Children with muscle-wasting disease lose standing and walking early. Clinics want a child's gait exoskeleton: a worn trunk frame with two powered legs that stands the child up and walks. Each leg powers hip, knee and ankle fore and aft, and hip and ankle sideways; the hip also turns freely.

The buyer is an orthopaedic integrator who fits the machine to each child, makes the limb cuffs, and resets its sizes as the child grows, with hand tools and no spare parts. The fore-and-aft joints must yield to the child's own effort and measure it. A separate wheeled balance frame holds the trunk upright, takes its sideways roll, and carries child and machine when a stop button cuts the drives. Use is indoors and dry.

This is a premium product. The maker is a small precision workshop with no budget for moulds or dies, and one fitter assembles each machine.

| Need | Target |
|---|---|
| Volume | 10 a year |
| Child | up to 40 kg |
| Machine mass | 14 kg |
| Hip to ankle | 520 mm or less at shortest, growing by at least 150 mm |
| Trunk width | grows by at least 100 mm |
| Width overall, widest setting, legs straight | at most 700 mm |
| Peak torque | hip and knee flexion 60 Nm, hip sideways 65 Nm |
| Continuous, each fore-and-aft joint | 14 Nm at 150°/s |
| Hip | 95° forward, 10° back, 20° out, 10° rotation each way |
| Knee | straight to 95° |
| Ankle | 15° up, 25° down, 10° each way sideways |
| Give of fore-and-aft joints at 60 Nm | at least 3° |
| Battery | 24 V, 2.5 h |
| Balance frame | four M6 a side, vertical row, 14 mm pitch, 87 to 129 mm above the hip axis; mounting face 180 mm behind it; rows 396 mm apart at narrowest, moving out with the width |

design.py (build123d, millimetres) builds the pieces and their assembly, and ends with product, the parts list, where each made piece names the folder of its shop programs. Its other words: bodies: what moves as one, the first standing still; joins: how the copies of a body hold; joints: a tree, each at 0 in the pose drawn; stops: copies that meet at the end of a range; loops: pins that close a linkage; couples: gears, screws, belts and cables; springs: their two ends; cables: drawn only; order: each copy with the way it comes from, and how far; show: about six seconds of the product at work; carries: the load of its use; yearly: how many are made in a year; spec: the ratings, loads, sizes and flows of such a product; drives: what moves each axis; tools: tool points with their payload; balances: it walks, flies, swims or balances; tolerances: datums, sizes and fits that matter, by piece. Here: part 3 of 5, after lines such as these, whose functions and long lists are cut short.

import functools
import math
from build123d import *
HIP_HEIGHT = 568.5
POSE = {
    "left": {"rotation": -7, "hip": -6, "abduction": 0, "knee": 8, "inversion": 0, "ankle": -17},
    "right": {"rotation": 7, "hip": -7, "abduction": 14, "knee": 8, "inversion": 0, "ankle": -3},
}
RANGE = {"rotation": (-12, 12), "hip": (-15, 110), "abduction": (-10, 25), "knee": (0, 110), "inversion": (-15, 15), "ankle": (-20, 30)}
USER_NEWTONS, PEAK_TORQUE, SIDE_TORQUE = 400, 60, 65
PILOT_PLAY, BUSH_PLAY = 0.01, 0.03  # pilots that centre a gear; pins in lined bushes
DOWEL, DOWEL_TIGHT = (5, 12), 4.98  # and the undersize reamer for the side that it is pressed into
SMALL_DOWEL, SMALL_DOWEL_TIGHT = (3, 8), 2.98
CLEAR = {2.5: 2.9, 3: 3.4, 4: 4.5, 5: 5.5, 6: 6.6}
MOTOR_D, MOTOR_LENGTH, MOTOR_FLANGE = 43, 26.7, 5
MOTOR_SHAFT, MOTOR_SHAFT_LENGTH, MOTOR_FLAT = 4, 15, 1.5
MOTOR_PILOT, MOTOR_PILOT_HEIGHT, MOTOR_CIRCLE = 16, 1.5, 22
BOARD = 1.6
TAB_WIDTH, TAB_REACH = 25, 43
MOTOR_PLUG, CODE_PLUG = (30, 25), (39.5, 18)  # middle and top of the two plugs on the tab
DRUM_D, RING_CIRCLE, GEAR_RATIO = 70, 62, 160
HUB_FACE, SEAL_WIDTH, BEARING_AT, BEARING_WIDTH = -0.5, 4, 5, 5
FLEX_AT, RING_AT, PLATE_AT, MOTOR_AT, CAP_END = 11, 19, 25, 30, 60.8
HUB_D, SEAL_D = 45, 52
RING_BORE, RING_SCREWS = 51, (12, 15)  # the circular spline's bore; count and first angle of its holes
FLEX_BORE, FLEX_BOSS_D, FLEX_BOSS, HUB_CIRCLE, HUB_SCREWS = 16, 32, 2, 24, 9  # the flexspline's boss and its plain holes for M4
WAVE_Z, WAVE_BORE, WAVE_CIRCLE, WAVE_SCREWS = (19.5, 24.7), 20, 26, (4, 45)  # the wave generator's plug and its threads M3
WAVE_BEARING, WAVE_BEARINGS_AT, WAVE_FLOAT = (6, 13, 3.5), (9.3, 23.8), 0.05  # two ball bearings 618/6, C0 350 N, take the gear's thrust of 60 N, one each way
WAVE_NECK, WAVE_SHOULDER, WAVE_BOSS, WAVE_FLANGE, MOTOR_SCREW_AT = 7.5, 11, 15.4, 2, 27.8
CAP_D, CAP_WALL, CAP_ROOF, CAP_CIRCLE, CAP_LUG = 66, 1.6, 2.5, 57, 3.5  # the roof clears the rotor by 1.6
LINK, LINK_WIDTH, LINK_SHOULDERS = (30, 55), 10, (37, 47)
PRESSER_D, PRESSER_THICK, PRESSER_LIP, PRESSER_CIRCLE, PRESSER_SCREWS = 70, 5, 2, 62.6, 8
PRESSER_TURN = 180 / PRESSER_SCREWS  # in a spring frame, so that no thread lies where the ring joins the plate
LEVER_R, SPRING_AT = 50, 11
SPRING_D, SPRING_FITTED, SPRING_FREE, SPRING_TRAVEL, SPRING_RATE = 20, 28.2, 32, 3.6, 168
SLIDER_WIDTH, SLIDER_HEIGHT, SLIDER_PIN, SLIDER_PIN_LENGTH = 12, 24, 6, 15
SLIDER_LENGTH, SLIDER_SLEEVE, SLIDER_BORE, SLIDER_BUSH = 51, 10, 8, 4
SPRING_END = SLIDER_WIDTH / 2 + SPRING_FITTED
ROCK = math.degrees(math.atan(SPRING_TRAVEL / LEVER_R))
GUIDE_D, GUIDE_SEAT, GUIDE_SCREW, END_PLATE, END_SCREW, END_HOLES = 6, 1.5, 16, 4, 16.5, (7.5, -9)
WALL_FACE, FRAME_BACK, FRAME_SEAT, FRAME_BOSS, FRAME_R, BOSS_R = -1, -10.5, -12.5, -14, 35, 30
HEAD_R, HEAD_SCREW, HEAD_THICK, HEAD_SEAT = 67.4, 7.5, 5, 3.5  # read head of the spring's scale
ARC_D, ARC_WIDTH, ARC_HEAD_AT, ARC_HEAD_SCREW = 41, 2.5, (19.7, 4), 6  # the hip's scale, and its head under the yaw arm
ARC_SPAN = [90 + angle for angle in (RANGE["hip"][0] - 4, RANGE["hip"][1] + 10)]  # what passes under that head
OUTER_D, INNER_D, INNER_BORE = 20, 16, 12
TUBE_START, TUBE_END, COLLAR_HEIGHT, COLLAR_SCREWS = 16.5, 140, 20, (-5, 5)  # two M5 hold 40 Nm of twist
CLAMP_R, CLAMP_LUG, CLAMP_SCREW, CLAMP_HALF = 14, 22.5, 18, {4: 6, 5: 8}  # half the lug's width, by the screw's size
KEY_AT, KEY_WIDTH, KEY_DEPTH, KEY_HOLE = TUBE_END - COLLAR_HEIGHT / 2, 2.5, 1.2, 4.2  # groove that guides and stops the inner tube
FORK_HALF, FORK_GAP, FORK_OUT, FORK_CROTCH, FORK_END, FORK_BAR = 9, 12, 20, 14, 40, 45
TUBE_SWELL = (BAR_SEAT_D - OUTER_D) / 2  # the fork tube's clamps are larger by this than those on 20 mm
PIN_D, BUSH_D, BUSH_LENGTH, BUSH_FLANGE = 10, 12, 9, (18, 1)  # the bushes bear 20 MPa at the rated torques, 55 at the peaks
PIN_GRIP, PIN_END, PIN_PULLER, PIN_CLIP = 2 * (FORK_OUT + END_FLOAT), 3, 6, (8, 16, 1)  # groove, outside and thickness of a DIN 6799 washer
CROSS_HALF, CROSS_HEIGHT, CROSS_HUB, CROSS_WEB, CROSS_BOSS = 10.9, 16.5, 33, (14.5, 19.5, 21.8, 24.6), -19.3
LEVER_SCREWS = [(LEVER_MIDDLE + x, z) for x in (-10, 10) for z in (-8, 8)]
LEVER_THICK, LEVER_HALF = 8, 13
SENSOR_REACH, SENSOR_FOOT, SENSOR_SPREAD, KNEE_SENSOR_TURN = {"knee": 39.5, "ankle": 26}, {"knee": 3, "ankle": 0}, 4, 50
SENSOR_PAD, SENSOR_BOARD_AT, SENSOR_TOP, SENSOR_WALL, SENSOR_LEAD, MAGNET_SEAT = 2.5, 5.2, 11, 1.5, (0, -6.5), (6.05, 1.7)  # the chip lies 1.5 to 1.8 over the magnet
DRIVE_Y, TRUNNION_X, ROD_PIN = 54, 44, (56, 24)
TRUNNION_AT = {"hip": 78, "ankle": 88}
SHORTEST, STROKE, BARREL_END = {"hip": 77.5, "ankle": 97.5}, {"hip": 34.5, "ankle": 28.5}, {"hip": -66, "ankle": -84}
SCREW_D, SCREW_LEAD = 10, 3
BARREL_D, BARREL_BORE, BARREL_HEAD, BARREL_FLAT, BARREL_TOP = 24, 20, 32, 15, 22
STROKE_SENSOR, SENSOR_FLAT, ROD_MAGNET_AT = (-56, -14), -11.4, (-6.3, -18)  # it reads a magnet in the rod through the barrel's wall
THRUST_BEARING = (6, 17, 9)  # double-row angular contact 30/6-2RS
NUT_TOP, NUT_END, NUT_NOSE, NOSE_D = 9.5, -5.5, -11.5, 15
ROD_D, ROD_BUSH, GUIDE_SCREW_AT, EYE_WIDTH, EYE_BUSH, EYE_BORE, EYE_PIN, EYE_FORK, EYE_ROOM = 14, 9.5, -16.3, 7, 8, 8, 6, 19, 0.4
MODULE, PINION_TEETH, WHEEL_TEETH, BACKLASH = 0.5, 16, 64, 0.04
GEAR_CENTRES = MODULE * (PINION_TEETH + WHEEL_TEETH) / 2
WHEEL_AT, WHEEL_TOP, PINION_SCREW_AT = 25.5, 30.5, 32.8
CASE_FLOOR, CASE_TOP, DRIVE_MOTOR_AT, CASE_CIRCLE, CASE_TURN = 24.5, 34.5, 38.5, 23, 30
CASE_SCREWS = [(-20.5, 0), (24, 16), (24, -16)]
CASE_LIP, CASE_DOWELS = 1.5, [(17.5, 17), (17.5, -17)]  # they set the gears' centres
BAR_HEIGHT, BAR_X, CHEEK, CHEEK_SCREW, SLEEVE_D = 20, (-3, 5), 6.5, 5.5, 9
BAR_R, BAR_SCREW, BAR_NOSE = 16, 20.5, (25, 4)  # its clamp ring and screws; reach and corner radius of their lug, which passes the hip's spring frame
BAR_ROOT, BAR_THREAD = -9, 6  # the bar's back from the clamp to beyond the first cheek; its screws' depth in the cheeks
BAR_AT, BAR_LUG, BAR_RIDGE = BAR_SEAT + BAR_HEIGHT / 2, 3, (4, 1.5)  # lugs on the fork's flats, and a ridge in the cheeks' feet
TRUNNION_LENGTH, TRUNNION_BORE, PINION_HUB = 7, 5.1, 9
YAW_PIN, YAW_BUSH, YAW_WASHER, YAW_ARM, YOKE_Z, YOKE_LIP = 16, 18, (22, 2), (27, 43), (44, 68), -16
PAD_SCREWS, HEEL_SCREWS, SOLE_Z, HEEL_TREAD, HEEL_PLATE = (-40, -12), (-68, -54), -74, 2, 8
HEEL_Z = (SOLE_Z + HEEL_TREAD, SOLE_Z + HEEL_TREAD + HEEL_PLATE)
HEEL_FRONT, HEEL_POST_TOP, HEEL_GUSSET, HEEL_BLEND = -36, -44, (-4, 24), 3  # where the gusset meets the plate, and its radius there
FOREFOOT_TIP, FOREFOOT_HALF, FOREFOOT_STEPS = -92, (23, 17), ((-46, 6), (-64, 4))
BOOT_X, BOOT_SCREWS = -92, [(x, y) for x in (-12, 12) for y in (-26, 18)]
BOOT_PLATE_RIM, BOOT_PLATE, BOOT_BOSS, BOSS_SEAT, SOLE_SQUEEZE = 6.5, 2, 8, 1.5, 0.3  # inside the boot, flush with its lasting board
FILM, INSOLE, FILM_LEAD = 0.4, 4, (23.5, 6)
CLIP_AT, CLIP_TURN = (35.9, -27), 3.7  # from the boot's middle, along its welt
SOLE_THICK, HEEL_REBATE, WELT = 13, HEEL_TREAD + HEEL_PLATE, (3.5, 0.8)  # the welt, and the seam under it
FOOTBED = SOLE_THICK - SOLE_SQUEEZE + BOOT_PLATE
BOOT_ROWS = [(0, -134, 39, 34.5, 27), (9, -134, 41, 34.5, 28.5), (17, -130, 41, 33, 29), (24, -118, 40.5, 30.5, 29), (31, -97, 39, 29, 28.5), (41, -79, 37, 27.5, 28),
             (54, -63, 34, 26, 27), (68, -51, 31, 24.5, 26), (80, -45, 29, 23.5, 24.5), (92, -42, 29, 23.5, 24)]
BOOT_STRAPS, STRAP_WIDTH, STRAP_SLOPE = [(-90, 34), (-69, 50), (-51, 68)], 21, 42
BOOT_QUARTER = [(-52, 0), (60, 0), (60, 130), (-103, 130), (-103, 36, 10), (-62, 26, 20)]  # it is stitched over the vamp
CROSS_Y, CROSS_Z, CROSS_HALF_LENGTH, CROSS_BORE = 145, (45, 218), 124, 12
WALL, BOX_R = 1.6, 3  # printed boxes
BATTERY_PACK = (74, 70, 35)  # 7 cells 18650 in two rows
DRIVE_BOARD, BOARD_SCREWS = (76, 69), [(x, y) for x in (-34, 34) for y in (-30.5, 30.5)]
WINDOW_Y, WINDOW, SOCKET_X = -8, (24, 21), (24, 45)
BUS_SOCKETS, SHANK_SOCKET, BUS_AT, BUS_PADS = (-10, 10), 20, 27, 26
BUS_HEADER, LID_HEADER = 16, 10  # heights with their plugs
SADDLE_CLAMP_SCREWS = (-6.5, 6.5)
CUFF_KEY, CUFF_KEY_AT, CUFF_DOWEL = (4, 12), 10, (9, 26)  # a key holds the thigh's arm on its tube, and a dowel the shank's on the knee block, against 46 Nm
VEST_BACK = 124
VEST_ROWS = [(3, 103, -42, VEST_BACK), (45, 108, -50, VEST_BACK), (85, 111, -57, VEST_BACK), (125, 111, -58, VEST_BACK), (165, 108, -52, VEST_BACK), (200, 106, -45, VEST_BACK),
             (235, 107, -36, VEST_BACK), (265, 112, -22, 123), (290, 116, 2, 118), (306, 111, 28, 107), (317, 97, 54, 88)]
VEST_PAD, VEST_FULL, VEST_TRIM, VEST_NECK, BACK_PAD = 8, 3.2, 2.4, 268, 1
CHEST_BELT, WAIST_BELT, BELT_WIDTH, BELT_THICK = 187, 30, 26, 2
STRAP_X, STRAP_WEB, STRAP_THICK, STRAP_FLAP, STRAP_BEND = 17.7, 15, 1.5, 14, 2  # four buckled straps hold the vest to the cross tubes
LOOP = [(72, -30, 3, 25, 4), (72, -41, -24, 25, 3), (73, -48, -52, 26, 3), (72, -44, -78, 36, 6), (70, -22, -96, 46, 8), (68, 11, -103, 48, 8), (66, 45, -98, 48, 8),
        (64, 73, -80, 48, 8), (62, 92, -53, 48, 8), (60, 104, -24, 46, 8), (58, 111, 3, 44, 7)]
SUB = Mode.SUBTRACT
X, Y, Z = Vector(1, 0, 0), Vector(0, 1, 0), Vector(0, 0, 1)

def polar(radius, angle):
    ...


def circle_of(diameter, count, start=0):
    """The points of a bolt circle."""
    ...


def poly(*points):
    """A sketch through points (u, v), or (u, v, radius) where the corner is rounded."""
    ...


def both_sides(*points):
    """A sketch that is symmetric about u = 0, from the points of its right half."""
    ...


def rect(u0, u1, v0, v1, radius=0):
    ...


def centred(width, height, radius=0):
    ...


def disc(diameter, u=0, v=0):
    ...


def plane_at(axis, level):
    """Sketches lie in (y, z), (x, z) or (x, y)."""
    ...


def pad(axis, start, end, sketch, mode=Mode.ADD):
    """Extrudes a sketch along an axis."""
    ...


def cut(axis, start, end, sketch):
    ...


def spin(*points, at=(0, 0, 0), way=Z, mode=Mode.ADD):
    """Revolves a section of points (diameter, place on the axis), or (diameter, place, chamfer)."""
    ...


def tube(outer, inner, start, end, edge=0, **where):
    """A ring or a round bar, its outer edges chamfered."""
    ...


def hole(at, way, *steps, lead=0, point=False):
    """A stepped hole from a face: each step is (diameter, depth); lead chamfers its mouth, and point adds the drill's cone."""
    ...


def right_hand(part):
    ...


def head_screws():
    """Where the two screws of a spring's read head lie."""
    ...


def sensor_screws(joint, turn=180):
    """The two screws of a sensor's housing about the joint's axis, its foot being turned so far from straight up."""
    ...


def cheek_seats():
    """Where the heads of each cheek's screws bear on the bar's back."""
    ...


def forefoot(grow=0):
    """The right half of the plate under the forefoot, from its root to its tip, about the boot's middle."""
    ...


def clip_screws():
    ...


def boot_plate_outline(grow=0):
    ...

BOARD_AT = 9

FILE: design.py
@functools.cache
def make_ring(outer, inner, width, outer_edge=0, inner_edge=0):
    """Bearing rings, seals, bushes, washers and magnets stand on z = 0."""
    corner = lambda diameter, z, edge: (diameter, z, edge) if edge else (diameter, z)
    with BuildPart() as part:
        spin(corner(inner, 0, inner_edge), corner(outer, 0, outer_edge), corner(outer, width, outer_edge), corner(inner, width, inner_edge))
    return part.part


@functools.cache
def make_nut(size, across, height):
    with BuildPart() as part:
        pad("Z", 0, height, poly(*circle_of(across / math.cos(math.pi / 6), 6)))
        hole((0, 0, 0), Z, (size, height))
    return part.part


def make_pin_clip():
    groove, outside, thick = PIN_CLIP
    with BuildPart() as part:
        tube(outside, groove, 0, thick)
        cut("Z", 0, thick, rect(0, outside, -3.5, 3.5))
    return part.part


def make_dog_screw(length=8):
    with BuildPart() as part:
        spin((0, 0), (KEY_WIDTH, 0, 0.15), (KEY_WIDTH, 2), (4, 2, 0.4), (4, length, 0.3), (0, length))
        cut("Z", length - 2.5, length, poly(*circle_of(2 / math.cos(math.pi / 6), 6)))
    return part.part


def make_drum_seal():
    """Drawn free: its lip is 0.8 mm under the hub, and its rim 0.2 mm over the housing."""
    with BuildPart() as part:
        spin((HUB_D + 0.6, 0), (SEAL_D + 0.2, 0, 0.2), (SEAL_D + 0.2, SEAL_WIDTH, 0.3), (SEAL_D - 2, SEAL_WIDTH), (SEAL_D - 2, 1.2), (HUB_D + 2.4, 1.2), (HUB_D + 1, 3.5), (HUB_D - 0.8, 2.9))
    return part.part


def make_flanged_bush(inside, outside, length, flange, thick):
    """Its flange stands on z = 0."""
    with BuildPart() as part:
        spin((inside, thick), (flange, thick), (flange, 0), (outside, 0), (outside, thick - length, 0.3), (inside, thick - length))
    return part.part


def make_die_spring():
    """Flat wire, ends closed and ground; drawn at its fitted length."""
    wire, coils = (4.1, 3.2), 6
    pitch, radius = (SPRING_FITTED - wire[1]) / coils, SPRING_D / 2 - wire[0] / 2 - 0.05
    with BuildPart() as part:
        path = Edge.make_helix(pitch, pitch * coils, radius, center=(0, 0, wire[1] / 2))
        sweep(Plane.XZ * Pos(radius, wire[1] / 2) * centred(wire[0] - 0.1, wire[1] - 0.1), path, is_frenet=True)
        tube(SPRING_D, SPRING_D - 2 * wire[0] - 0.2, 0, wire[1])
        tube(SPRING_D, SPRING_D - 2 * wire[0] - 0.2, SPRING_FITTED - wire[1], SPRING_FITTED)
    return part.part


def make_motor_stator():
    with BuildPart() as part:
        spin((0, -MOTOR_PILOT_HEIGHT), (MOTOR_PILOT - 0.02, -MOTOR_PILOT_HEIGHT, 0.3), (MOTOR_PILOT - 0.02, 0), (MOTOR_D, 0), (MOTOR_D, MOTOR_FLANGE), (13, MOTOR_FLANGE), (13, 22), (0, 22))
        pad("Z", 9, 21, poly(*[polar(r, 30 * k + a) for k in range(12) for r, a in ((9, -13), (17.4, -12), (17.4, 12), (9, 13))]))
        hole((0, 0, 22), -Z, (MOTOR_SHAFT + 0.1, 22 + MOTOR_PILOT_HEIGHT))
        for x, y in circle_of(MOTOR_CIRCLE, 3, 90):
            hole((x, y, 0), Z, (3, MOTOR_FLANGE))
    return part.part


def make_motor_rotor():
    with BuildPart() as part:
        spin((0, -MOTOR_SHAFT_LENGTH), (MOTOR_SHAFT - 0.01, -MOTOR_SHAFT_LENGTH, 0.3), (MOTOR_SHAFT - 0.01, 22.1), (8, 22.1), (8, 24), (36, 24), (36, 7.8), (MOTOR_D - 0.2, 7.8), (MOTOR_D - 0.2, MOTOR_LENGTH, 0.6), (0, MOTOR_LENGTH))
        cut("Z", -MOTOR_SHAFT_LENGTH, -2.5, rect(-3, 3, MOTOR_FLAT, 3))
    return part.part


def make_motor_board():
    """Carries the Hall sensors and the motor's encoder."""
    with BuildPart() as part:
        pad("Z", MOTOR_FLANGE, MOTOR_FLANGE + BOARD, disc(MOTOR_D + 2))
        pad("Z", MOTOR_FLANGE, MOTOR_FLANGE + BOARD, rect(-TAB_WIDTH / 2, TAB_WIDTH / 2, 10, TAB_REACH, 2))
        hole((0, 0, MOTOR_FLANGE), Z, (13, BOARD))
    return part.part


def make_motor_plug():
    """The eight-pole plug for phases and Hall sensors, and the ten-pole plug of the encoder."""
    base = MOTOR_FLANGE + BOARD
    with BuildPart() as part:
        pad("Z", base, base + 11, rect(-9.5, 9.5, MOTOR_PLUG[0] - 5, MOTOR_PLUG[0] + 5))
        pad("Z", base, MOTOR_PLUG[1], rect(-9, 9, MOTOR_PLUG[0] - 4.6, MOTOR_PLUG[0] + 4.6, 0.6))
        pad("Z", base, base + 1.5, rect(-9, 9, MOTOR_PLUG[0], CODE_PLUG[0]))
        pad("Z", base, CODE_PLUG[1], rect(-10, 10, CODE_PLUG[0] - 3, CODE_PLUG[0] + 3))
    return part.part


def make_circular_spline():
    with BuildPart() as part:
        tube(DRUM_D - PILOT_PLAY, RING_BORE, RING_AT, PLATE_AT, 0.3)
        for x, y in circle_of(RING_CIRCLE, *RING_SCREWS):
            hole((x, y, RING_AT), Z, (CLEAR[3], PLATE_AT - RING_AT))
    return part.part


def make_flexspline():
    with BuildPart() as part:
        spin((FLEX_BORE, FLEX_AT), (FLEX_BOSS_D, FLEX_AT), (FLEX_BOSS_D, FLEX_AT + 0.8), (50, FLEX_AT + 0.8, 1), (50, RING_AT), (RING_BORE - 0.2, RING_AT), (RING_BORE - 0.2, 24), (49, 24),
             (49, FLEX_AT + 1.4, 0.8), (FLEX_BOSS_D, FLEX_AT + 1.4), (FLEX_BOSS_D, FLEX_AT + FLEX_BOSS), (FLEX_BORE, FLEX_AT + FLEX_BOSS))
        for x, y in circle_of(HUB_CIRCLE, HUB_SCREWS):
            hole((x, y, FLEX_AT), Z, (CLEAR[4], FLEX_BOSS))
    return part.part


def make_wave_generator():
    with BuildPart() as part:
        tube(48.8, WAVE_BORE, *WAVE_Z, 0.3)
        for x, y in circle_of(WAVE_CIRCLE, *WAVE_SCREWS):
            hole((x, y, WAVE_Z[0]), Z, (3, WAVE_Z[1] - WAVE_Z[0]))
    return part.part


SCREW_SHOULDER = BARREL_TOP - THRUST_BEARING[2]


def make_ball_screw():
    """Rolled 10 x 3, bought with its end machined: a 6 mm journal, a keyway and an M6 thread."""
    end, journal = NUT_NOSE - max(STROKE.values()) - 2.5, THRUST_BEARING[0]
    with BuildPart() as part:
        spin((0, end), (SCREW_D, end, 0.8), (SCREW_D, SCREW_SHOULDER - 2), (8.5, SCREW_SHOULDER - 2), (8.5, SCREW_SHOULDER), (journal, SCREW_SHOULDER), (journal, WHEEL_TOP + 3.5, 0.4), (0, WHEEL_TOP + 3.5))
        cut("Z", BARREL_TOP + 1, BARREL_TOP + 7, rect(1.8, 4, -1, 1))
    return part.part


def make_ball_nut():
    with BuildPart() as part:
        spin((SCREW_D + 0.1, NUT_TOP), (19, NUT_TOP, 0.5), (19, NUT_END), (NOSE_D, NUT_END), (NOSE_D, NUT_NOSE, 0.5), (SCREW_D + 0.1, NUT_NOSE))
    return part.part


def make_key():
    with BuildPart() as part:
        pad("Z", BARREL_TOP + 1, BARREL_TOP + 7, rect(1.8, 3.8, -1, 1))
    return part.part


def make_cuff_key():
    width, length = CUFF_KEY
    with BuildPart() as part:
        pad("Y", CUFF_KEY_AT, CUFF_KEY_AT + width, centred(width, length))
    return part.part


def make_dowel(diameter, length):
    with BuildPart() as part:
        tube(diameter, 0, 0, length, diameter / 10)
    return part.part


def make_read_head():
    with BuildPart() as part:
        pad("Z", 0, HEAD_THICK, poly((-10.5, -2.8, 1), (-4, -4), (4, -4), (10.5, -2.8, 1), (10.5, 4, 1), (-10.5, 4, 1)))
        for x in (-HEAD_SCREW, HEAD_SCREW):
            hole((x, 0, 0), Z, (2.7, HEAD_SEAT), (4.7, HEAD_THICK))
    return part.part


def make_arc_head():
    """It stands on z = 0, and reads the tape that passes over its +x edge."""
    height = YAW_ARM[0] - ARC_D / 2 - 1.5
    with BuildPart() as part:
        pad("Z", 0, height, rect(-3.3, CROSS_WEB[-1] - ARC_HEAD_AT[0], -ARC_HEAD_SCREW - 3, ARC_HEAD_SCREW + 3, 1))
        for y in (-ARC_HEAD_SCREW, ARC_HEAD_SCREW):
            hole((0, y, 0), Z, (2.7, 2.5), (4.7, height))
    return part.part


def make_stroke_sensor():
    with BuildPart() as part:
        pad("Z", *STROKE_SENSOR, poly((SENSOR_FLAT, -3.5), (SENSOR_FLAT, 3.5), (SENSOR_FLAT - 5, 3.5, 1.5), (SENSOR_FLAT - 5, -3.5, 1.5)))
    return part.part


def make_scale_strip():
    with BuildPart() as part:
        pad("Z", 0, 5, rect(-SLIDER_WIDTH / 2, SLIDER_WIDTH / 2, SLIDER_HEIGHT / 2, SLIDER_HEIGHT / 2 + 1))
    return part.part


def make_scale_arc():
    """Magnetic tape round the front of the hip cross's shoulder."""
    with BuildPart() as part:
        tube(ARC_D + 2, ARC_D, -ARC_WIDTH / 2, ARC_WIDTH / 2)
        pad("Z", -ARC_WIDTH, ARC_WIDTH, poly((0, 0), polar(50, ARC_SPAN[0]), polar(50, sum(ARC_SPAN) / 2), polar(50, ARC_SPAN[1])), Mode.INTERSECT)
    return part.part


def make_board_socket():
    """Motor and encoder sockets with their plugs, one above the other in the box's window."""
    with BuildPart() as part:
        pad("Y", -9, 9, poly((SOCKET_X[0], 0), (37.5, 0), (37.5, 2), (SOCKET_X[1] - 3, 2), (SOCKET_X[1] - 3, 8), (37.5, 8), (37.5, 10), (SOCKET_X[1], 10), (SOCKET_X[1], 20), (SOCKET_X[0], 20)))
    return part.part


def make_bus_socket():
    with BuildPart() as part:
        spin((0, -WALL - 4), (12, -WALL - 4), (12, 0), (15, 0), (15, 2, 0.3), (11, 2), (11, 3), (14.5, 3, 0.5), (14.5, 10, 0.5), (0, 10))
    return part.part


def make_bus_plug():
    """Angled; its cable leaves along +x."""
    with BuildPart() as part:
        pad("Z", 10, 24, rect(-7, 8, -6.5, 6.5, 4))
        spin((0, 0), (11, 0), (11, 18), (7.5, 26), (0, 26), at=(0, 0, 17.5), way=X)
    return part.part


def make_bus_header():
    """With its plug: two power poles along x, and two for the CAN line beside them."""
    with BuildPart() as part:
        pad("Z", 0, BUS_HEADER, both_sides((5.2, 2.6, 2), (5.2, -2.6), (3, -2.6), (3, -4.8)))
    return part.part


def make_lid_header():
    """With its plug."""
    with BuildPart() as part:
        pad("Z", 0, 7, rect(-3.7, 3.7, -3.4, 2.35))
        pad("Z", 7, LID_HEADER, rect(-2.9, 2.9, -2.6, 1.5))
    return part.part


def make_grommet(cable=5, opening=9, wall=WALL):
    """Its sleeve grips the cable."""
    rim, lip = 1.4 * opening, 0.75 * wall
    with BuildPart() as part:
        spin((cable, lip), (rim, lip, 0.4), (rim, 0), (opening, 0), (opening, -wall), (rim, -wall), (rim, -wall - lip, 0.4), (cable, -wall - lip))
    return part.part


def make_small_grommet():
    return make_grommet(2, 4, SENSOR_WALL)


def make_battery():
    with BuildPart() as part:
        pad("Y", -BATTERY_PACK[1] / 2, BATTERY_PACK[1] / 2, both_sides((BATTERY_PACK[0] / 2 + 5, 0, 9), (BATTERY_PACK[0] / 2 - 14, BATTERY_PACK[2], 9)))
    return part.part


def make_stop_button():
    with BuildPart() as part:
        spin((0, -20), (14, -20), (14, -9), (16, -9), (16, 0), (20, 0), (20, 3), (13, 3), (13, 9), (29, 9), (29, 16, 3), (0, 16))
    return part.part


def make_rocker_switch():
    with BuildPart() as part:
        pad("Z", -11, 0, centred(19, 12.7))
        pad("Z", -17.1, -11, centred(7.8, 4.8))
        pad("Z", 0, 2, centred(21, 15, 1))
        pad("Y", -5, 5, poly((-8.3, 2), (8.3, 2), (8.3, 5.1), (-8.3, 3)))
    return part.part


def make_charge_jack():
    with BuildPart() as part:
        spin((0, -13), (6.5, -13), (6.5, -8), (8, -8), (8, 0), (10, 0), (10, 2), (5.7, 2), (5.7, -7), (0, -7))
    return part.part


# ---- Boots: three straps, drawn about the point of the sole under the ankle
def boot_section(z, toe, heel, ball, back, grow=0):
    toe, heel, ball, back = toe - grow, heel + grow, ball + grow, back + grow
    shape = [(0.035, 0.5), (0.12, 0.84), (0.28, 1), (0.5, None), (0.74, -1), (0.89, -0.86), (0.975, -0.45)]
    side = [(0.49 * (ball + back) if w is None else w * ball if w > 0 else -w * back, toe + t * (heel - toe)) for t, w in shape]
    points = [(0, toe), *side, (0, heel), *[(-x, y) for x, y in reversed(side)]]
    return Wire([Edge.make_spline([Vector(x, y, z) for x, y in points], periodic=True, parameters=list(range(len(points) + 1)))])


def footprint(z, grow):
    return Face(boot_section(z, *BOOT_ROWS[0][1:], grow))


def last(grow, rows=BOOT_ROWS, lift=0):
    return Solid.make_loft([boot_section(SOLE_THICK + z + lift * (0 < k < len(rows) - 1), *rest, grow) for k, (z, *rest) in enumerate(rows)])


@functools.cache
def make_boot():
    with BuildPart() as part:
        add(last(-0.8, lift=-0.5))
        add(last(0) & Solid.extrude(plane_at("X", -50) * poly(*BOOT_QUARTER), 100 * X))
        for y, z in BOOT_STRAPS:
            band = Pos(y, SOLE_THICK + z) * Rot(0, 0, STRAP_SLOPE) * rect(-STRAP_WIDTH / 2, STRAP_WIDTH / 2, -30, 40, 7)
            add(last(3.6, lift=2.6) & Solid.extrude(plane_at("X", -50) * band, 100 * X))
        add(last(-2.5, [(-1, *BOOT_ROWS[0][1:]), *BOOT_ROWS[1:-1], (BOOT_ROWS[-1][0] + 1, *BOOT_ROWS[-1][1:])], lift=-1.8), mode=SUB)
        cut("X", -50, 50, poly((-58, 104), (-36, 104, 4), (-29, 93, 4), (-4, 95, 30), (16, 103, 20), (50, 101), (50, 130), (-58, 130)))
    return part.part


def make_boot_sole():
    """With its welt and its lasting board. The orthopaedic shoemaker rebates it for the heel plate and the boot plate, and punches four holes."""
    rebate, (welt, seam) = HEEL_FRONT - 0.5, WELT
    tongue, steps = both_sides((50, 0), (50, rebate), *forefoot(0.5)), [y for y, _ in FOREFOOT_STEPS] + [FOREFOOT_TIP]
    with BuildPart() as part:
        extrude(footprint(0, 2), amount=SOLE_THICK, dir=Z)
        extrude(footprint(SOLE_THICK - welt, 3) - footprint(SOLE_THICK - welt, 2 - seam), amount=seam, dir=-Z, mode=SUB)
        extrude(footprint(SOLE_THICK, -3), amount=FOOTBED - SOLE_THICK, dir=Z)
        cut("X", -50, 50, poly((-145, 5), (-103, 0, 150), (rebate, 0), (rebate, HEEL_REBATE), (60, HEEL_REBATE), (60, -5), (-145, -5)))
        for end, thick in zip(steps, [HEEL_PLATE] + [thick for _, thick in FOREFOOT_STEPS]):
            cut("Z", -1, HEEL_TREAD + thick, tongue & rect(-50, 50, end - 0.5, 0))
        cut("Z", SOLE_THICK, FOOTBED, boot_plate_outline(0.5))
        for x, y in BOOT_SCREWS:
            hole((x, y, HEEL_REBATE), Z, (BOOT_BOSS + 1, SOLE_THICK - HEEL_REBATE))
    return part.part


def make_insole():
    """Foam from toe to heel, over the film; a notch at each side passes the film's lead."""
    with BuildPart() as part:
        extrude(footprint(FOOTBED + FILM, -3.5), amount=INSOLE, dir=Z)
        for side in (1, -1):
            cut("Z", FOOTBED, FOOTBED + FILM + INSOLE, disc(5, side * (FILM_LEAD[0] + 1), FILM_LEAD[1]))
    return part.part


def make_pressure_film():
    """One zone under the heel and one under the ball tell the controller when the foot lands and lifts"""
    with BuildPart() as part:
        extrude(footprint(FOOTBED, -3.5), amount=FILM, dir=Z)
    return part.part


# ---- Harness
def vest_section(z, half, front, back, grow=0):
    points = []
    for k in range(36):
        c, s = polar(1, 10 * k + 90)
        across, deep = (math.copysign(abs(v) ** (2 / VEST_FULL), v) if abs(v) > 1e-9 else 0 for v in (c, s))
        fold = 1.6 * min(s, 0) * math.sin(z / 19 + 7 * abs(across)) * (z < 250 and abs(z - CHEST_BELT) > 25 and z > 50)
        points.append(Vector((half + grow) * across, (front + back) / 2 + ((back - front) / 2 + grow) * deep + fold, z))
    return Wire([Edge.make_spline(points, periodic=True, parameters=list(range(37)))])


def vest_row(z):
    """The vest's sizes at a height."""
    below, above = next((a, b) for a, b in zip(VEST_ROWS, VEST_ROWS[1:]) if a[0] <= z <= b[0])
    return [a + (b - a) * (z - below[0]) / (above[0] - below[0]) for a, b in zip(below, above)]


def vest_front(x, z):
    _, half, front, back = vest_row(z)
    return (front + back) / 2 - (back - front) / 2 * (1 - abs(x / half) ** VEST_FULL) ** (1 / VEST_FULL)


def make_vest():
    """Two padded fronts with a zip flap, pocket flaps and shoulder straps; the lining follows them at one thickness."""
    rows = [row for a, b in zip(VEST_ROWS, VEST_ROWS[1:]) for row in ([a, vest_row((a[0] + b[0]) / 2)] if b[0] - a[0] > 20 else [a])] + VEST_ROWS[-1:]
    skin = lambda grow, rows=rows: Solid.make_loft([vest_section(*row, grow) for row in rows])
    low, high = WAIST_BELT + BELT_WIDTH / 2 + 1, CHEST_BELT - BELT_WIDTH / 2 - 1
    trims = [rect(-15, -2, low, high, 2), rect(2, 15, low, high, 2), rect(-13, 13, high + BELT_WIDTH + 2, VEST_NECK - 3, 2)]
    for side in (1, -1):
        trims += [poly((side * 24, 150), (side * 24, 124), (side * 55, 108), (side * 88, 124), (side * 88, 150)), rect(side * 57.5, side * 82.5, low, 92, 2),
                  rect(side * 26, side * 52, 214, 222, 2), rect(side * 55.5, side * 80.5, high + BELT_WIDTH + 2, 300, 2)]
    with BuildPart() as part:
        add(skin(0))
        for trim in trims:
            add(skin(VEST_TRIM) & Solid.extrude(plane_at("Y", -80) * trim, 120 * Y))
        pad("Y", VEST_BACK - 5, VEST_BACK + BACK_PAD, rect(-36, 36, 12, 246, 8))
        add(skin(-VEST_PAD, [(0, *rows[0][1:]), *rows[1:-3], (286, *rows[-3][1:]), (301, 108, 36, 102)]), mode=SUB)
        cut("Y", -80, 70, both_sides((0, VEST_NECK), (42, 298, 20), (44, 330)))
        cut("Y", 69, 140, both_sides((47, 296, 20), (47, 330)))
        for side in (1, -1):
            cut("X", side * 84, side * 135, poly((-22, 216, 16), (110, 216, 20), (104, 280, 20), (38, 286, 24), (10, 252, 20)))
    return part.part


def make_belt(level):
    """Its ends are sewn to the vest's back."""
    band = Face(vest_section(*vest_row(level), BELT_THICK + 0.8), [vest_section(*vest_row(level), 0.3)])
    with BuildPart() as part:
        extrude(Pos(0, 0, -BELT_WIDTH / 2) * band, amount=BELT_WIDTH, dir=Z)
        cut("Z", level - BELT_WIDTH, level + BELT_WIDTH, rect(-40, 40, 80, 150))
    return part.part


def make_chest_belt():
    return make_belt(CHEST_BELT)


def make_waist_belt():
    return make_belt(WAIST_BELT)


def make_buckle():
    """Side-release, for 25 mm webbing."""
    with BuildPart() as part:
        pad("Z", 0, 8, centred(46, 31, 5))
        fillet(part.faces().sort_by(Axis.Z)[-1].edges(), 2)
        for side in (1, -1):
            cut("Z", 0, 8, rect(-6, 8, side * 11, side * 20, 3))
            cut("Z", 3, 8, rect(side * 15.5, side * 19, -12.5, 12.5, 1))
    return part.part


def make_frame_strap():
    """Two tails of webbing that come sewn to the vest and buckle round a cross tube, so that the vest comes off for washing or for another size"""
    inner, outer, back, bend = INNER_D / 2, INNER_D / 2 + STRAP_THICK, VEST_BACK + BACK_PAD - CROSS_Y, STRAP_BEND
    with BuildPart() as part:
        pad("X", -STRAP_WEB / 2, STRAP_WEB / 2, poly(
            (back, outer + STRAP_FLAP), (back, inner, bend + STRAP_THICK), (inner, inner, inner), (inner, -inner, inner), (back, -inner, bend + STRAP_THICK), (back, -outer - STRAP_FLAP),
            (back + STRAP_THICK, -outer - STRAP_FLAP), (back + STRAP_THICK, -outer, bend), (outer, -outer, outer), (outer, outer, outer), (back + STRAP_THICK, outer, bend), (back + STRAP_THICK, outer + STRAP_FLAP)))
    return part.part


def make_strap_buckle():
    back = INNER_D / 2 + STRAP_THICK
    with BuildPart() as part:
        pad("X", -STRAP_WEB / 2 - 1.2, STRAP_WEB / 2 + 1.2, rect(back, back + 6, -10, 10, 2))
        cut("X", -STRAP_WEB / 2, STRAP_WEB / 2, rect(back + 4, back + 6, -8, -3))
    return part.part


def loop_band(rows, lift=0.0, narrower=0.0, thickness=None):
    sections = []
    for row in rows:
        k = LOOP.index(row)
        here, along = Vector(*row[:3]), Vector(*LOOP[min(k + 1, len(LOOP) - 1)][:3]) - Vector(*LOOP[max(k - 1, 0)][:3])
        along = {0: -Z, len(LOOP) - 1: Z}.get(k, Vector(0, along.Y, along.Z))
        thick = thickness or row[4]
        sections.append((Plane(here, x_dir=X, z_dir=along) * Pos(0, -lift * (row[4] + thick) / 2) * centred(row[3] - narrower, thick, 0.4 * thick)).outer_wire())
    return Solid.make_loft(sections)


def make_groin_loop():
    with BuildPart() as part:
        add(loop_band(LOOP))
    return part.part


def make_groin_loop_r():
    return right_hand(make_groin_loop())


def make_loop_lining():
    with BuildPart() as part:
        add(loop_band(LOOP[3:], lift=1, narrower=9, thickness=1.5))
    return part.part


def make_loop_lining_r():
    return right_hand(make_loop_lining())


# ======================================================================== Where everything goes, and in what order
PLACES, BODIES = {}, {"trunk": []}
JOINS, JOINTS, STOPS, LOOPS, COUPLES, SPRINGS, DRIVES, TOOLS, CABLES, GROUPS = ([] for _ in range(10))
SCREW_NAMES = {"ISO4762": "Cap screw M", "ISO7380": "Button screw M", "ISO10642": "Countersunk screw M", "ISO4026": "Set screw M", "TAPPING": "Tapping screw "}
SCREWS_USED = {}
CAP, BUTTON, SUNK, GRUB, TAPPING = SCREW_NAMES
TRUNK = Pos(0, 0, HIP_HEIGHT)
UPSIDE_DOWN = Rot(180, 0, 0)  # the ankle's pieces are the hip's, turned over


def facing(at, way, across=None):
    """A place whose z points along way."""
    return Plane(Vector(*at), x_dir=across, z_dir=way).location


class Side:
    """One side of the robot. Everything is laid out for the left, and mirrored for the right."""

    def __init__(self, name):
        self.name, self.sign = name, -1 if name == "right" else 1

    def body(self, name):
        return name if name == "trunk" else f"{self.name} {name}"

    def handed(self, piece):
        return piece if self.sign > 0 else piece + " R"

    def flipped(self, vector):
        return Vector(self.sign * vector.X, vector.Y, vector.Z)

    def place(self, place, symmetry):
        """A piece that is symmetric along one of its own axes serves both sides."""
        plane = Plane(place)
        x, z = (self.flipped(way) * (self.sign if symmetry == axis else 1) for way, axis in ((plane.x_dir, "X"), (plane.z_dir, "Z")))
        return Plane(self.flipped(plane.origin), x_dir=x, z_dir=z).location

    def point(self, frame, at=(0, 0, 0)):
        return [round(v, 4) for v in self.flipped((frame * Pos(*at)).position)]

    def way(self, frame, way):
        return [round(v, 6) for v in self.flipped((frame * Pos(*way)).position - frame.position)]

    def hinge(self, name, on, moves, frame, axis, at=(0, 0, 0), **more):
        JOINTS.append({"name": self.body(name), "type": "hinge", "on": self.body(on), "moves": self.body(moves), "at": self.point(frame, at), "axis": self.way(frame, axis * self.sign), **more})

    def slide(self, name, on, moves, frame, axis, ends, between=(), **more):
        JOINTS.append({"name": self.body(name), "type": "slide", "on": self.body(on), "moves": self.body(moves), "at": self.point(frame), "axis": self.way(frame, axis), "range": list(ends), **more})
        STOPS.extend({"joint": self.body(name), "at": end, "between": list(between)} for end in ends if between)

    def span(self, joint):
        return [end - POSE[self.name][joint] for end in RANGE[joint]]

    def off_stop(self, joint):
        low, high = self.span(joint)
        return {"after": {self.body(f"{joint} flexion"): (low + high) / 2}} if min(-low, high) < ROCK else {}

    def stops(self, name, ends, *pairs):
        STOPS.extend({"joint": self.body(name), "at": end, "between": list(pair)} for end, pair in zip(ends, pairs))

class Group:
    """Pieces that are put together aside. Each step comes in along a direction of the frame that is given with it."""

    def __init__(self, side, name):
        self.side, self.name, self.steps = side, side.body(name), []

    def copy(self, piece, body, place, symmetry="X"):
        PLACES.setdefault(piece, []).append(self.side.place(place, symmetry))
        name = f"{piece}-{len(PLACES[piece])}"
        BODIES.setdefault(self.side.body(body), []).append(name)
        return name

    def step(self, names, frame, way=Z, travel=40, aside=None, **more):
        """aside: a second move of the way out, where the first ends between other pieces."""
        route = {"path": [self.side.way(frame, move) for move in (way * travel, aside)]} if aside else {"from": self.side.way(frame, way), "travel": travel}
        self.steps.append({"put": list(names), **(route if self.steps else {}), **more})
        return names

    def put(self, piece, body, place, way=Z, travel=40, symmetry="X", join=None, **more):
        name = self.copy(piece, body, place, symmetry)
        self.step([name], place, way, travel, **more)
        if join:
            JOINS.append([name, *join])
        return name

    def screws(self, standard, size, length, body, frame, way, *points, aside=None):
        """Screws whose heads look along way."""
        piece = f"{SCREW_NAMES[standard]}{size}x{length}"
        SCREWS_USED[piece] = f"{standard} {'' if standard == TAPPING else 'M'}{size}x{length}"
        return self.step([self.copy(piece, body, frame * facing(point, way)) for point in points], frame, way, length + (1 if aside else 6), aside)

    def bearing(self, name, inner, outer, place, way=Z):
        return self.step([self.copy(f"{name} inner ring", inner, place), self.copy(f"{name} outer ring", outer, place)], place, way, 30)

    def take(self, group, frame, way, travel=60, aside=None):
        GROUPS.append({"group": group.name, "steps": group.steps})
        self.step(["@" + group.name], frame, way, travel, aside)


def fit_motor(group, body, rotor_body, stator, rotor):
    """A flat motor on its plate; the caller adds its three screws from behind."""
    names = [group.copy(piece, body, stator) for piece in ("Motor stator", "Motor board", "Motor plug")] + [group.copy("Motor rotor", rotor_body, rotor)]
    group.step(names, stator)
    return names[0], names[3]


def fit_drum(group, joint, frame, output, shaft, tab):
    """Housing and hub go on the end of the link whose frame is shaft; then the gear, the motor on its lever plate, and the cap."""
    side, body, rotor = group.side, f"{joint} drum", f"{joint} rotor"
    drum, hub = Group(side, body), facing(frame.position, Plane(frame).z_dir, Plane(shaft).y_dir)
    housing = drum.put("Drum housing", body, frame)
    drum.bearing("Joint bearing", output, body, frame * Pos(0, 0, BEARING_AT))
    drum.put("Drum sleeve", body, frame)
    drum.put("Drum seal", body, frame, -Z, join=(housing, "press"))
    drum.put("Output hub", output, hub, -Z, symmetry="Y")
    group.take(drum, frame, Z)
    group.put("Hub washer", output, hub * Pos(0, 0, BEARING_AT + BEARING_WIDTH), symmetry="Y")
    flexspline = group.put("Flexspline", output, hub, symmetry="Y")
    group.screws(CAP, 4, 20, output, hub, Z, *[(x, y, FLEX_AT + FLEX_BOSS) for x, y in circle_of(HUB_CIRCLE, HUB_SCREWS)])
    group.put("Circular spline", body, frame)
    motor, plug, spun = Group(side, f"{joint} motor"), Group(side, f"{joint} wave generator"), frame * Rot(0, 0, tab)
    seat = spun * Pos(0, 0, MOTOR_AT)
    plate = motor.put("Lever plate", body, frame)
    motor.put("Lever shoe", body, frame * Pos(0, LEVER_R, 0), join=(plate, "press"))
    by = fit_motor(motor, body, rotor, seat, seat)
    motor.screws(BUTTON, 3, 6, body, spun, -Z, *[(x, y, MOTOR_SCREW_AT) for x, y in circle_of(MOTOR_CIRCLE, 3, 90)])
    journals = plug.put("Wave hub", rotor, spun)
    for level, seated, way in zip(WAVE_BEARINGS_AT, (output, body), (-Z, Z)):
        JOINS.append([plug.bearing("Wave bearing", rotor, seated, frame * Pos(0, 0, level), way)[0], journals, "press"])
    wave = plug.put("Wave generator", rotor, spun)
    plug.screws(SUNK, 3, 6, rotor, spun, -Z, *[(x, y, WAVE_Z[0] - WAVE_FLANGE) for x, y in circle_of(WAVE_CIRCLE, *WAVE_SCREWS)])
    group.take(plug, frame, Z, 30)
    group.take(motor, frame, Z)
    beside_tab = [spot for spot in circle_of(RING_CIRCLE, *RING_SCREWS) if math.dist(spot, polar(RING_CIRCLE / 2, tab + 90)) > TAB_WIDTH / 2]  # ten of the twelve; they hold 140 Nm
    group.screws(BUTTON, 3, 16, body, frame, Z, *[(x, y, MOTOR_AT - 2) for x, y in beside_tab])
    group.put("Black motor cap" if (side.name, joint) == ("left", "ankle") else "Motor cap", body, seat)
    group.screws(CAP, 3, 8, body, seat, Z, *[(*polar(CAP_CIRCLE / 2, angle), CAP_LUG) for angle in (210, 330)])
    side.hinge(rotor, body, rotor, frame, Z, (0, 0, MOTOR_AT))
    COUPLES.append({"follows": side.body(rotor), "drive": side.body(f"{joint} flexion"), "ratio": GEAR_RATIO, "between": [wave, flexspline], "unit": True})
    # 128 mNm through 160:1 at 80% is 16 Nm, and 13 A for a moment gives 60; 230 degrees a second unloaded, 180 at the rated torque
    DRIVES.append({"joint": side.body(f"{joint} flexion"), "by": list(by), "rated": 16, "peak": PEAK_TORQUE, "speed": 230, "brake": False})
    return seat


def fit_link_bearing(group, inner, outer, place):
    """The bearing stands on place, and its flange squeezes the outer ring."""
    group.bearing("Link bearing", inner, outer, place)
    group.put("Presser flange", outer, place * Pos(0, 0, LINK_WIDTH))
    group.screws(SUNK, 3, 10, outer, place, Z, *[(x, y, LINK_WIDTH + PRESSER_THICK) for x, y in circle_of(PRESSER_CIRCLE, PRESSER_SCREWS)])


def fit_springs(group, joint, frame, body, holder, beyond):
    """Slider and springs are shut on their rod between two end plates, and go on the horns as one; beyond: the horns lie outside the springs."""
    side, slider_body = group.side, f"{joint} slider"
    centre, axis = frame * Pos(0, LEVER_R, 0), frame * facing((0, LEVER_R, SPRING_AT), X, Y)
    pack = Group(side, f"{joint} springs")
    slider = pack.put("Slider", slider_body, centre)
    for way in (1, -1):
        pack.put("Slider bush", slider_body, axis * facing((0, 0, way * (SLIDER_LENGTH / 2 - SLIDER_BUSH)), way * Z), travel=10, join=(slider, "press"))
    pack.put("Slider pin", slider_body, centre * Pos(0, 0, MOTOR_AT + 0.5 - SLIDER_PIN_LENGTH), join=(slider, "press"))
    pack.put("Scale strip", slider_body, centre, Y, join=(slider, "glue"))
    pack.put("Guide rod", body, axis, travel=70)
    ends = [frame * facing((way * SPRING_END, LEVER_R, SPRING_AT), way * X, Z * way * (1 if beyond else -1)) for way in (1, -1)]
    for end in ends:
        spring = pack.put("Die spring", body, end * Pos(0, 0, -SPRING_FITTED))
        pack.put("End plate", body, end, travel=15)
        pack.screws(BUTTON, 3, GUIDE_SCREW, body, end, Z, (0, 0, END_PLATE))
        SPRINGS.append({"copy": spring, "from": [side.body(body), side.point(end)], "to": [side.body(slider_body), side.point(end, (0, 0, -SPRING_FITTED))]})
    group.take(pack, frame, Z, 40)
    for end in ends:
        group.screws(BUTTON, 4, 10, body, end, Z, (0, -END_SCREW, END_PLATE))
    group.put("Read head", body, frame * Pos(0, HEAD_R, WALL_FACE), travel=30)
    group.screws(CAP, 2.5, 8, body, frame, Z, *[(x, y, WALL_FACE + HEAD_SEAT) for x, y in head_screws()])
    side.slide(slider_body, body, slider_body, axis, Z, (-SPRING_TRAVEL, SPRING_TRAVEL), **side.off_stop(joint))
    LOOPS.append({"between": [side.body(f"{joint} drum"), side.body(slider_body)], "type": "slot", "at": side.point(centre, (0, 0, PLATE_AT + 2.5)), "axis": side.way(frame, Z), "along": side.way(frame, Y)})
    STOPS.extend({"joint": side.body(f"{joint} spring"), "at": end, "between": [slider, holder]} for end in (-ROCK, ROCK))


def start_frame(side, joint, frame, body, cross_body):
    """A spring frame with its bearing and springs."""
    group = Group(side, f"{joint} joint")
    holder = group.put("Spring frame", body, frame)
    fit_link_bearing(group, cross_body, body, frame * Pos(0, 0, FRAME_SEAT) * Rot(0, 0, PRESSER_TURN))
    fit_springs(group, joint, frame, body, holder, beyond=False)
    return group


def fit_cross(group, joint, frame, cross, tab):
    """The drum goes on the cross's end."""
    body = f"{joint} cross"
    group.put("Bearing spacer", body, frame)
    return fit_drum(group, joint, frame, body, cross, tab)


def fit_sensor(group, joint, body, place, aside=None):
    holder = Group(group.side, f"{joint} sensor")
    housing = holder.put(f"{joint.capitalize()} sensor housing", body, place)
    holder.put("Small grommet", body, place * Pos(*SENSOR_LEAD, SENSOR_TOP), travel=10)
    holder.put("Angle board", body, place * Pos(0, 0, SENSOR_BOARD_AT + BOARD) * Rot(0, 180, 0), join=(housing, "glue"))
    group.take(holder, place, Z, 6 if aside else 15, aside)
    group.screws(BUTTON, 3, 16 if SENSOR_FOOT[joint] else 10, body, place, Z, *[(x, y, 5.5) for x, y in sensor_screws(joint, 0)], aside=aside)


def fit_magnet(group, body, place, into):
    group.put("Angle magnet", body, place * Pos(0, 0, -MAGNET_SEAT[1]), travel=12, join=(into, "glue"))


def fit_dowels(group, plate, frame, way, *points):
    """They stand half out of the plate; points: where they leave it."""
    for point in points:
        group.put("Dowel", "flank", frame * facing(point, way) * Pos(0, 0, -DOWEL[1] / 2), travel=15, join=(plate, "press"))


def build_linear_drive(side, name, joint, frame, length):
    """Barrel, rod, ball screw, spur stage and motor; frame lies on the trunnions, length is from there to the rod's eye."""
    barrel_body, rod_body, screw_body, rotor_body = (f"{name} {part}" for part in ("barrel", "rod", "screw", "rotor"))
    ends = SHORTEST[joint] - length, SHORTEST[joint] + STROKE[joint] - length
    out, case = frame * Pos(0, 0, ends[0]), frame * Rot(0, 0, CASE_TURN if joint == "ankle" else -CASE_TURN)
    inside = Group(side, f"{name} rod")
    rod = inside.put(f"{joint.capitalize()} rod", rod_body, out, symmetry="Y")
    inside.put("Eye bush", rod_body, frame * facing((0, -EYE_BUSH / 2, -length), Y), join=(rod, "press"))
    inside.put("Magnet", rod_body, out * facing((ROD_MAGNET_AT[0], 0, ROD_MAGNET_AT[1]), -X), travel=12, join=(rod, "glue"))
    nut, screw = inside.step([inside.copy("Ball nut", rod_body, out), inside.copy("Ball screw", screw_body, case, "Y")], frame, Z, 70)
    drive = Group(side, f"{name} drive")
    barrel = drive.put(f"{joint.capitalize()} barrel", barrel_body, frame, symmetry="Y")
    drive.take(inside, frame, -Z, 130)
    bush = drive.put("Rod bush", barrel_body, frame * Pos(0, 0, BARREL_END[joint]), -Z, 60, join=(barrel, "press"))
    drive.put("Stroke sensor", barrel_body, frame, -X, 10, "Y", join=(barrel, "glue"))
    drive.screws(CAP, 3, 4, rod_body, out, X, (BARREL_BORE / 2 - 0.6, 0, GUIDE_SCREW_AT))
    drive.bearing("Thrust bearing", screw_body, barrel_body, frame * Pos(0, 0, SCREW_SHOULDER))
    drive.put("Key", screw_body, case, X, 20, "Y")
    drive.put("Gear case", barrel_body, case, symmetry="Y")
    drive.screws(SUNK, 3, 8, barrel_body, case, Z, *[(x, y, CASE_FLOOR) for x, y in circle_of(CASE_CIRCLE, 3, 60)])
    wheel = drive.put("Wheel", screw_body, case, symmetry="Y")
    drive.put("Thin nut M6", screw_body, case * Pos(0, 0, WHEEL_TOP) * Rot(0, 0, 30))
    motor, shaft = Group(side, f"{name} motor"), case * Pos(GEAR_CENTRES, 0, 0)
    seat = shaft * Pos(0, 0, DRIVE_MOTOR_AT) * Rot(0, 0, -210 if joint == "ankle" else -30 if side.sign > 0 else 150)
    plate = motor.put("Motor plate", barrel_body, case, symmetry="Y")
    for x, y in CASE_DOWELS:
        motor.put("Small dowel", barrel_body, case * Pos(x, y, DRIVE_MOTOR_AT - SMALL_DOWEL[1]), -Z, 12, join=(plate, "press"))
    by = fit_motor(motor, barrel_body, rotor_body, seat, shaft * Pos(0, 0, DRIVE_MOTOR_AT))
    motor.screws(BUTTON, 3, 8, barrel_body, seat, -Z, *[(x, y, CASE_TOP - DRIVE_MOTOR_AT) for x, y in circle_of(MOTOR_CIRCLE, 3, 90)])
    pinion = motor.put("Pinion", rotor_body, shaft * Rot(0, 0, 90), -Z, symmetry="Y")
    motor.screws(GRUB, 2.5, 3, rotor_body, shaft, Y, (0, MOTOR_FLAT + 3, PINION_SCREW_AT))
    drive.take(motor, frame, Z)
    drive.screws(BUTTON, 3, 16, barrel_body, case, -Z, *[(x, y, BARREL_TOP) for x, y in CASE_SCREWS])
    side.slide(f"{name} stroke", barrel_body, rod_body, frame, -Z, ends)
    side.stops(f"{name} stroke", ends, (nut, barrel), (rod, bush))
    side.hinge(screw_body, barrel_body, screw_body, frame, Z, (0, 0, SCREW_SHOULDER + 4))
    side.hinge(rotor_body, barrel_body, rotor_body, seat, Z)
    COUPLES.append({"follows": side.body(screw_body), "drive": side.body(f"{name} stroke"), "ratio": side.sign * 360 / SCREW_LEAD, "between": [screw, nut], "unit": True})
    COUPLES.append({"follows": side.body(rotor_body), "drive": side.body(screw_body), "ratio": -WHEEL_TEETH / PINION_TEETH, "between": [pinion, wheel]})
    # 0.75 mm a motor turn gives 860 N and 61 mm/s at 3.2 A, and 1400 N at 5.4 A; the lever is 47 mm or more
    DRIVES.append({"joint": side.body(f"{joint} {name}"), "by": list(by), "rated": 40, "peak": SIDE_TORQUE, "speed": 60, "brake": False})
    return drive, seat


def fit_outer_tube(group, joint, name, frame, cross, shaft, body, more):
    """Fork tube, drive bar and collar, pinned to the cross, and the linear drive between the two.
    The lever is pinned to the drive's rod on the bench, its far ear on an anvil, and goes in with the drive."""
    side, link = group.side, Group(group.side, f"{joint} tube")
    outer = link.put("Fork tube", body, frame)
    for way in (1, -1):
        link.put("Fork bush", body, frame * facing((0, way * FORK_GAP, 0), -way * Y, Z), travel=BUSH_LENGTH, aside=X * 30, join=(outer, "press"))
    bar = frame * Pos(0, 0, -BAR_AT)
    link.put("Drive bar", body, bar, -Z, 100, "Z", join=(outer, "clamp"))
    link.screws(CAP, 4, 12, body, bar, -X, *[(-CLAMP_HALF[4], -BAR_SCREW, z) for z in (CHEEK_SCREW, -CHEEK_SCREW)])
    for x, y in cheek_seats():
        link.put("Hip cheek" if joint == "hip" else "Cheek", body, bar * Pos(0, y, 0), X, symmetry="Y")
        link.screws(CAP, 4, BAR_X[1] - x + BAR_THREAD, body, bar, -X, (x, y, CHEEK_SCREW), (x, y, -CHEEK_SCREW))
    more(link, outer)
    collar = frame * Pos(0, 0, -KEY_AT)
    link.put("Tube collar", body, collar, -Z, 30, "Z", join=(outer, "clamp"))
    link.screws(CAP, 5, 16, body, collar, -X, *[(-CLAMP_HALF[5], -CLAMP_SCREW - TUBE_SWELL, z) for z in COLLAR_SCREWS])
    group.take(link, frame, -Z, 80)
    head = frame * facing((0, -PIN_GRIP / 2, 0), Y, X)
    pin = group.put("Pivot pin", f"{joint} cross", head, -Z, 50, join=(shaft, "press"))
    group.put("Pin clip", f"{joint} cross", head * Pos(0, 0, PIN_GRIP), -X, 20, "Y", join=(pin, "snap"))
    trunnion, eye = (frame * Pos(TRUNNION_X, DRIVE_Y, -TRUNNION_AT[joint])).position, cross * Pos(ROD_PIN[0], DRIVE_Y, ROD_PIN[1])
    along, across = trunnion - eye.position, Plane(frame).y_dir
    swing = facing(trunnion, along, along.cross(across))
    drive, motor = build_linear_drive(side, name, joint, swing, along.length)
    lever = drive.put("Rod lever", f"{joint} cross", cross * Pos(0, DRIVE_Y, 0), -X, symmetry="Y")
    drive.put("Eye pin", f"{joint} cross", eye * facing((0, EYE_FORK / 2, 0), -Y), -Z, 22, join=(lever, "press"))
    group.take(drive, cross, X, 90)
    group.screws(CAP, 4, 14, f"{joint} cross", cross, Y, *[(x, DRIVE_Y + LEVER_THICK / 2, z) for x, z in LEVER_SCREWS])
    for way in (1, -1):
        sleeve = swing * facing((0, way * BARREL_FLAT, 0), way * Y)
        group.put("Trunnion", f"{name} barrel", sleeve, travel=9)
        group.screws(BUTTON, 5, 12, f"{name} barrel", sleeve, Z, (0, 0, TRUNNION_LENGTH))
    side.hinge(f"{name} swing", body, f"{name} barrel", swing, Y)
    LOOPS.append({"between": [side.body(f"{name} rod"), side.body(f"{joint} cross")], "at": side.point(eye), "axis": side.way(eye, Y)})
    return outer, motor, swing


def fit_cuff_arm(group, piece, body, place, bore, tube_name, way, travel):
    group.put(piece, body, place, way, travel, "Z", join=(tube_name, "clamp"))
    group.screws(CAP, 5, 16, body, place, -X, (-CLAMP_HALF[5], (OUTER_D - bore) / 2 - CLAMP_SCREW, 0))


def fit_saddle(group, piece, body, place, bore, tube_name, way=-Z):
    group.put(piece, body, place, way, 60, "Z", join=(tube_name, "clamp"))
    group.screws(CAP, 3, 16, body, place, -X, *[(-5.5, -bore / 2 - 7.2, z) for z in SADDLE_CLAMP_SCREWS])
    group.step([group.copy("Nut M3", body, place * facing((5.5, -bore / 2 - 7.2, z), X, Z)) for z in SADDLE_CLAMP_SCREWS], place, X, 8)


def fit_key(group, body, place, piece="Dog screw"):
    """The dog screw that runs in a sliding tube's groove."""
    return group.put(piece, body, place * facing((0, INNER_D / 2 - KEY_DEPTH + 0.1, 0), Y), travel=12)


def fit_socket(group, body, wall):
    """An M12 socket through a box's wall; its plug's cable leaves along x."""
    group.step([group.copy("Bus socket", body, wall), group.copy("Bus plug", body, wall, "Y")], wall, Z, 20)
    group.put("Socket nut", body, wall * Pos(0, 0, -WALL - 2.5), -Z, 20)
    return wall


def close_drive_box(group, name, body, place, size, sockets):
    """Board, cover, and the M12 sockets and plugs of the bus; sockets: where each is, and which way its cable leaves."""
    side = group.side
    card, cover = Group(side, f"{name} board"), Group(side, f"{name} cover")
    board = card.put("Drive board", body, place * Pos(0, 0, BOARD_AT))
    for turn in (0, 180):
        card.put("Board socket", body, place * Pos(0, WINDOW_Y, BOARD_AT + BOARD) * Rot(0, 0, turn), symmetry="Y", join=(board, "solder"))
    for x in BUS_SOCKETS:
        card.put("Bus header", body, place * Pos(x, BUS_PADS, BOARD_AT + BOARD), join=(board, "solder"))
    group.take(card, place, Z, 30)
    cover.put(side.handed("Shank cover") if name == "shank" else f"{name.capitalize()} cover", body, place)
    plugs = [fit_socket(cover, body, place * facing((x, size[1] / 2, BUS_AT), Y, way)) for x, way in sockets]
    group.take(cover, place, Z, 45)
    group.screws(TAPPING, 2.9, 13, body, place, Z, *[(x, y, 15) for x, y in BOARD_SCREWS])
    return plugs


def build_boot(side, foot):
    """The sole is clamped between the heel plate and a plate inside the boot. Film and insole go in over that, toe first."""
    shoe, sole = Group(side, "boot"), foot * Pos(BOOT_X, 0, SOLE_Z)
    toe_first = {"way": Y + Z, "travel": 200, "turn": {"at": side.point(sole, (0, FOREFOOT_TIP, FOOTBED)), "axis": side.way(sole, X * side.sign), "angle": 45}}
    heel = shoe.put(side.handed("Heel plate"), "foot", foot)
    board, _ = shoe.step([shoe.copy(piece, "foot", sole) for piece in ("Boot sole", "Boot")], sole)
    shoe.put("Boot plate", "foot", sole, travel=120)
    shoe.screws(SUNK, 4, 12, "foot", sole, -Z, *[(x, y, HEEL_TREAD) for x, y in BOOT_SCREWS])
    shoe.put("Pressure film", "foot", sole, join=(board, "glue"), **toe_first)
    shoe.put("Insole", "foot", sole, **toe_first)
    for piece, spot, turn in zip(("Sole clip", "Inner clip"), clip_screws(), (CLIP_TURN, 180 - CLIP_TURN)):
        place = foot * Pos(*spot, HEEL_Z[1]) * Rot(0, 0, turn)
        shoe.put(piece, "foot", place, X, symmetry="Y")
        shoe.screws(TAPPING, 2.9, 13, "foot", place, -Z, (0, 0, 2.5 - HEEL_PLATE))
    shoe.put("Heel tread", "foot", foot * Pos(0, 0, SOLE_Z + HEEL_TREAD / 2), -Z, symmetry="Z", join=(heel, "glue"))
    return shoe, heel, sole
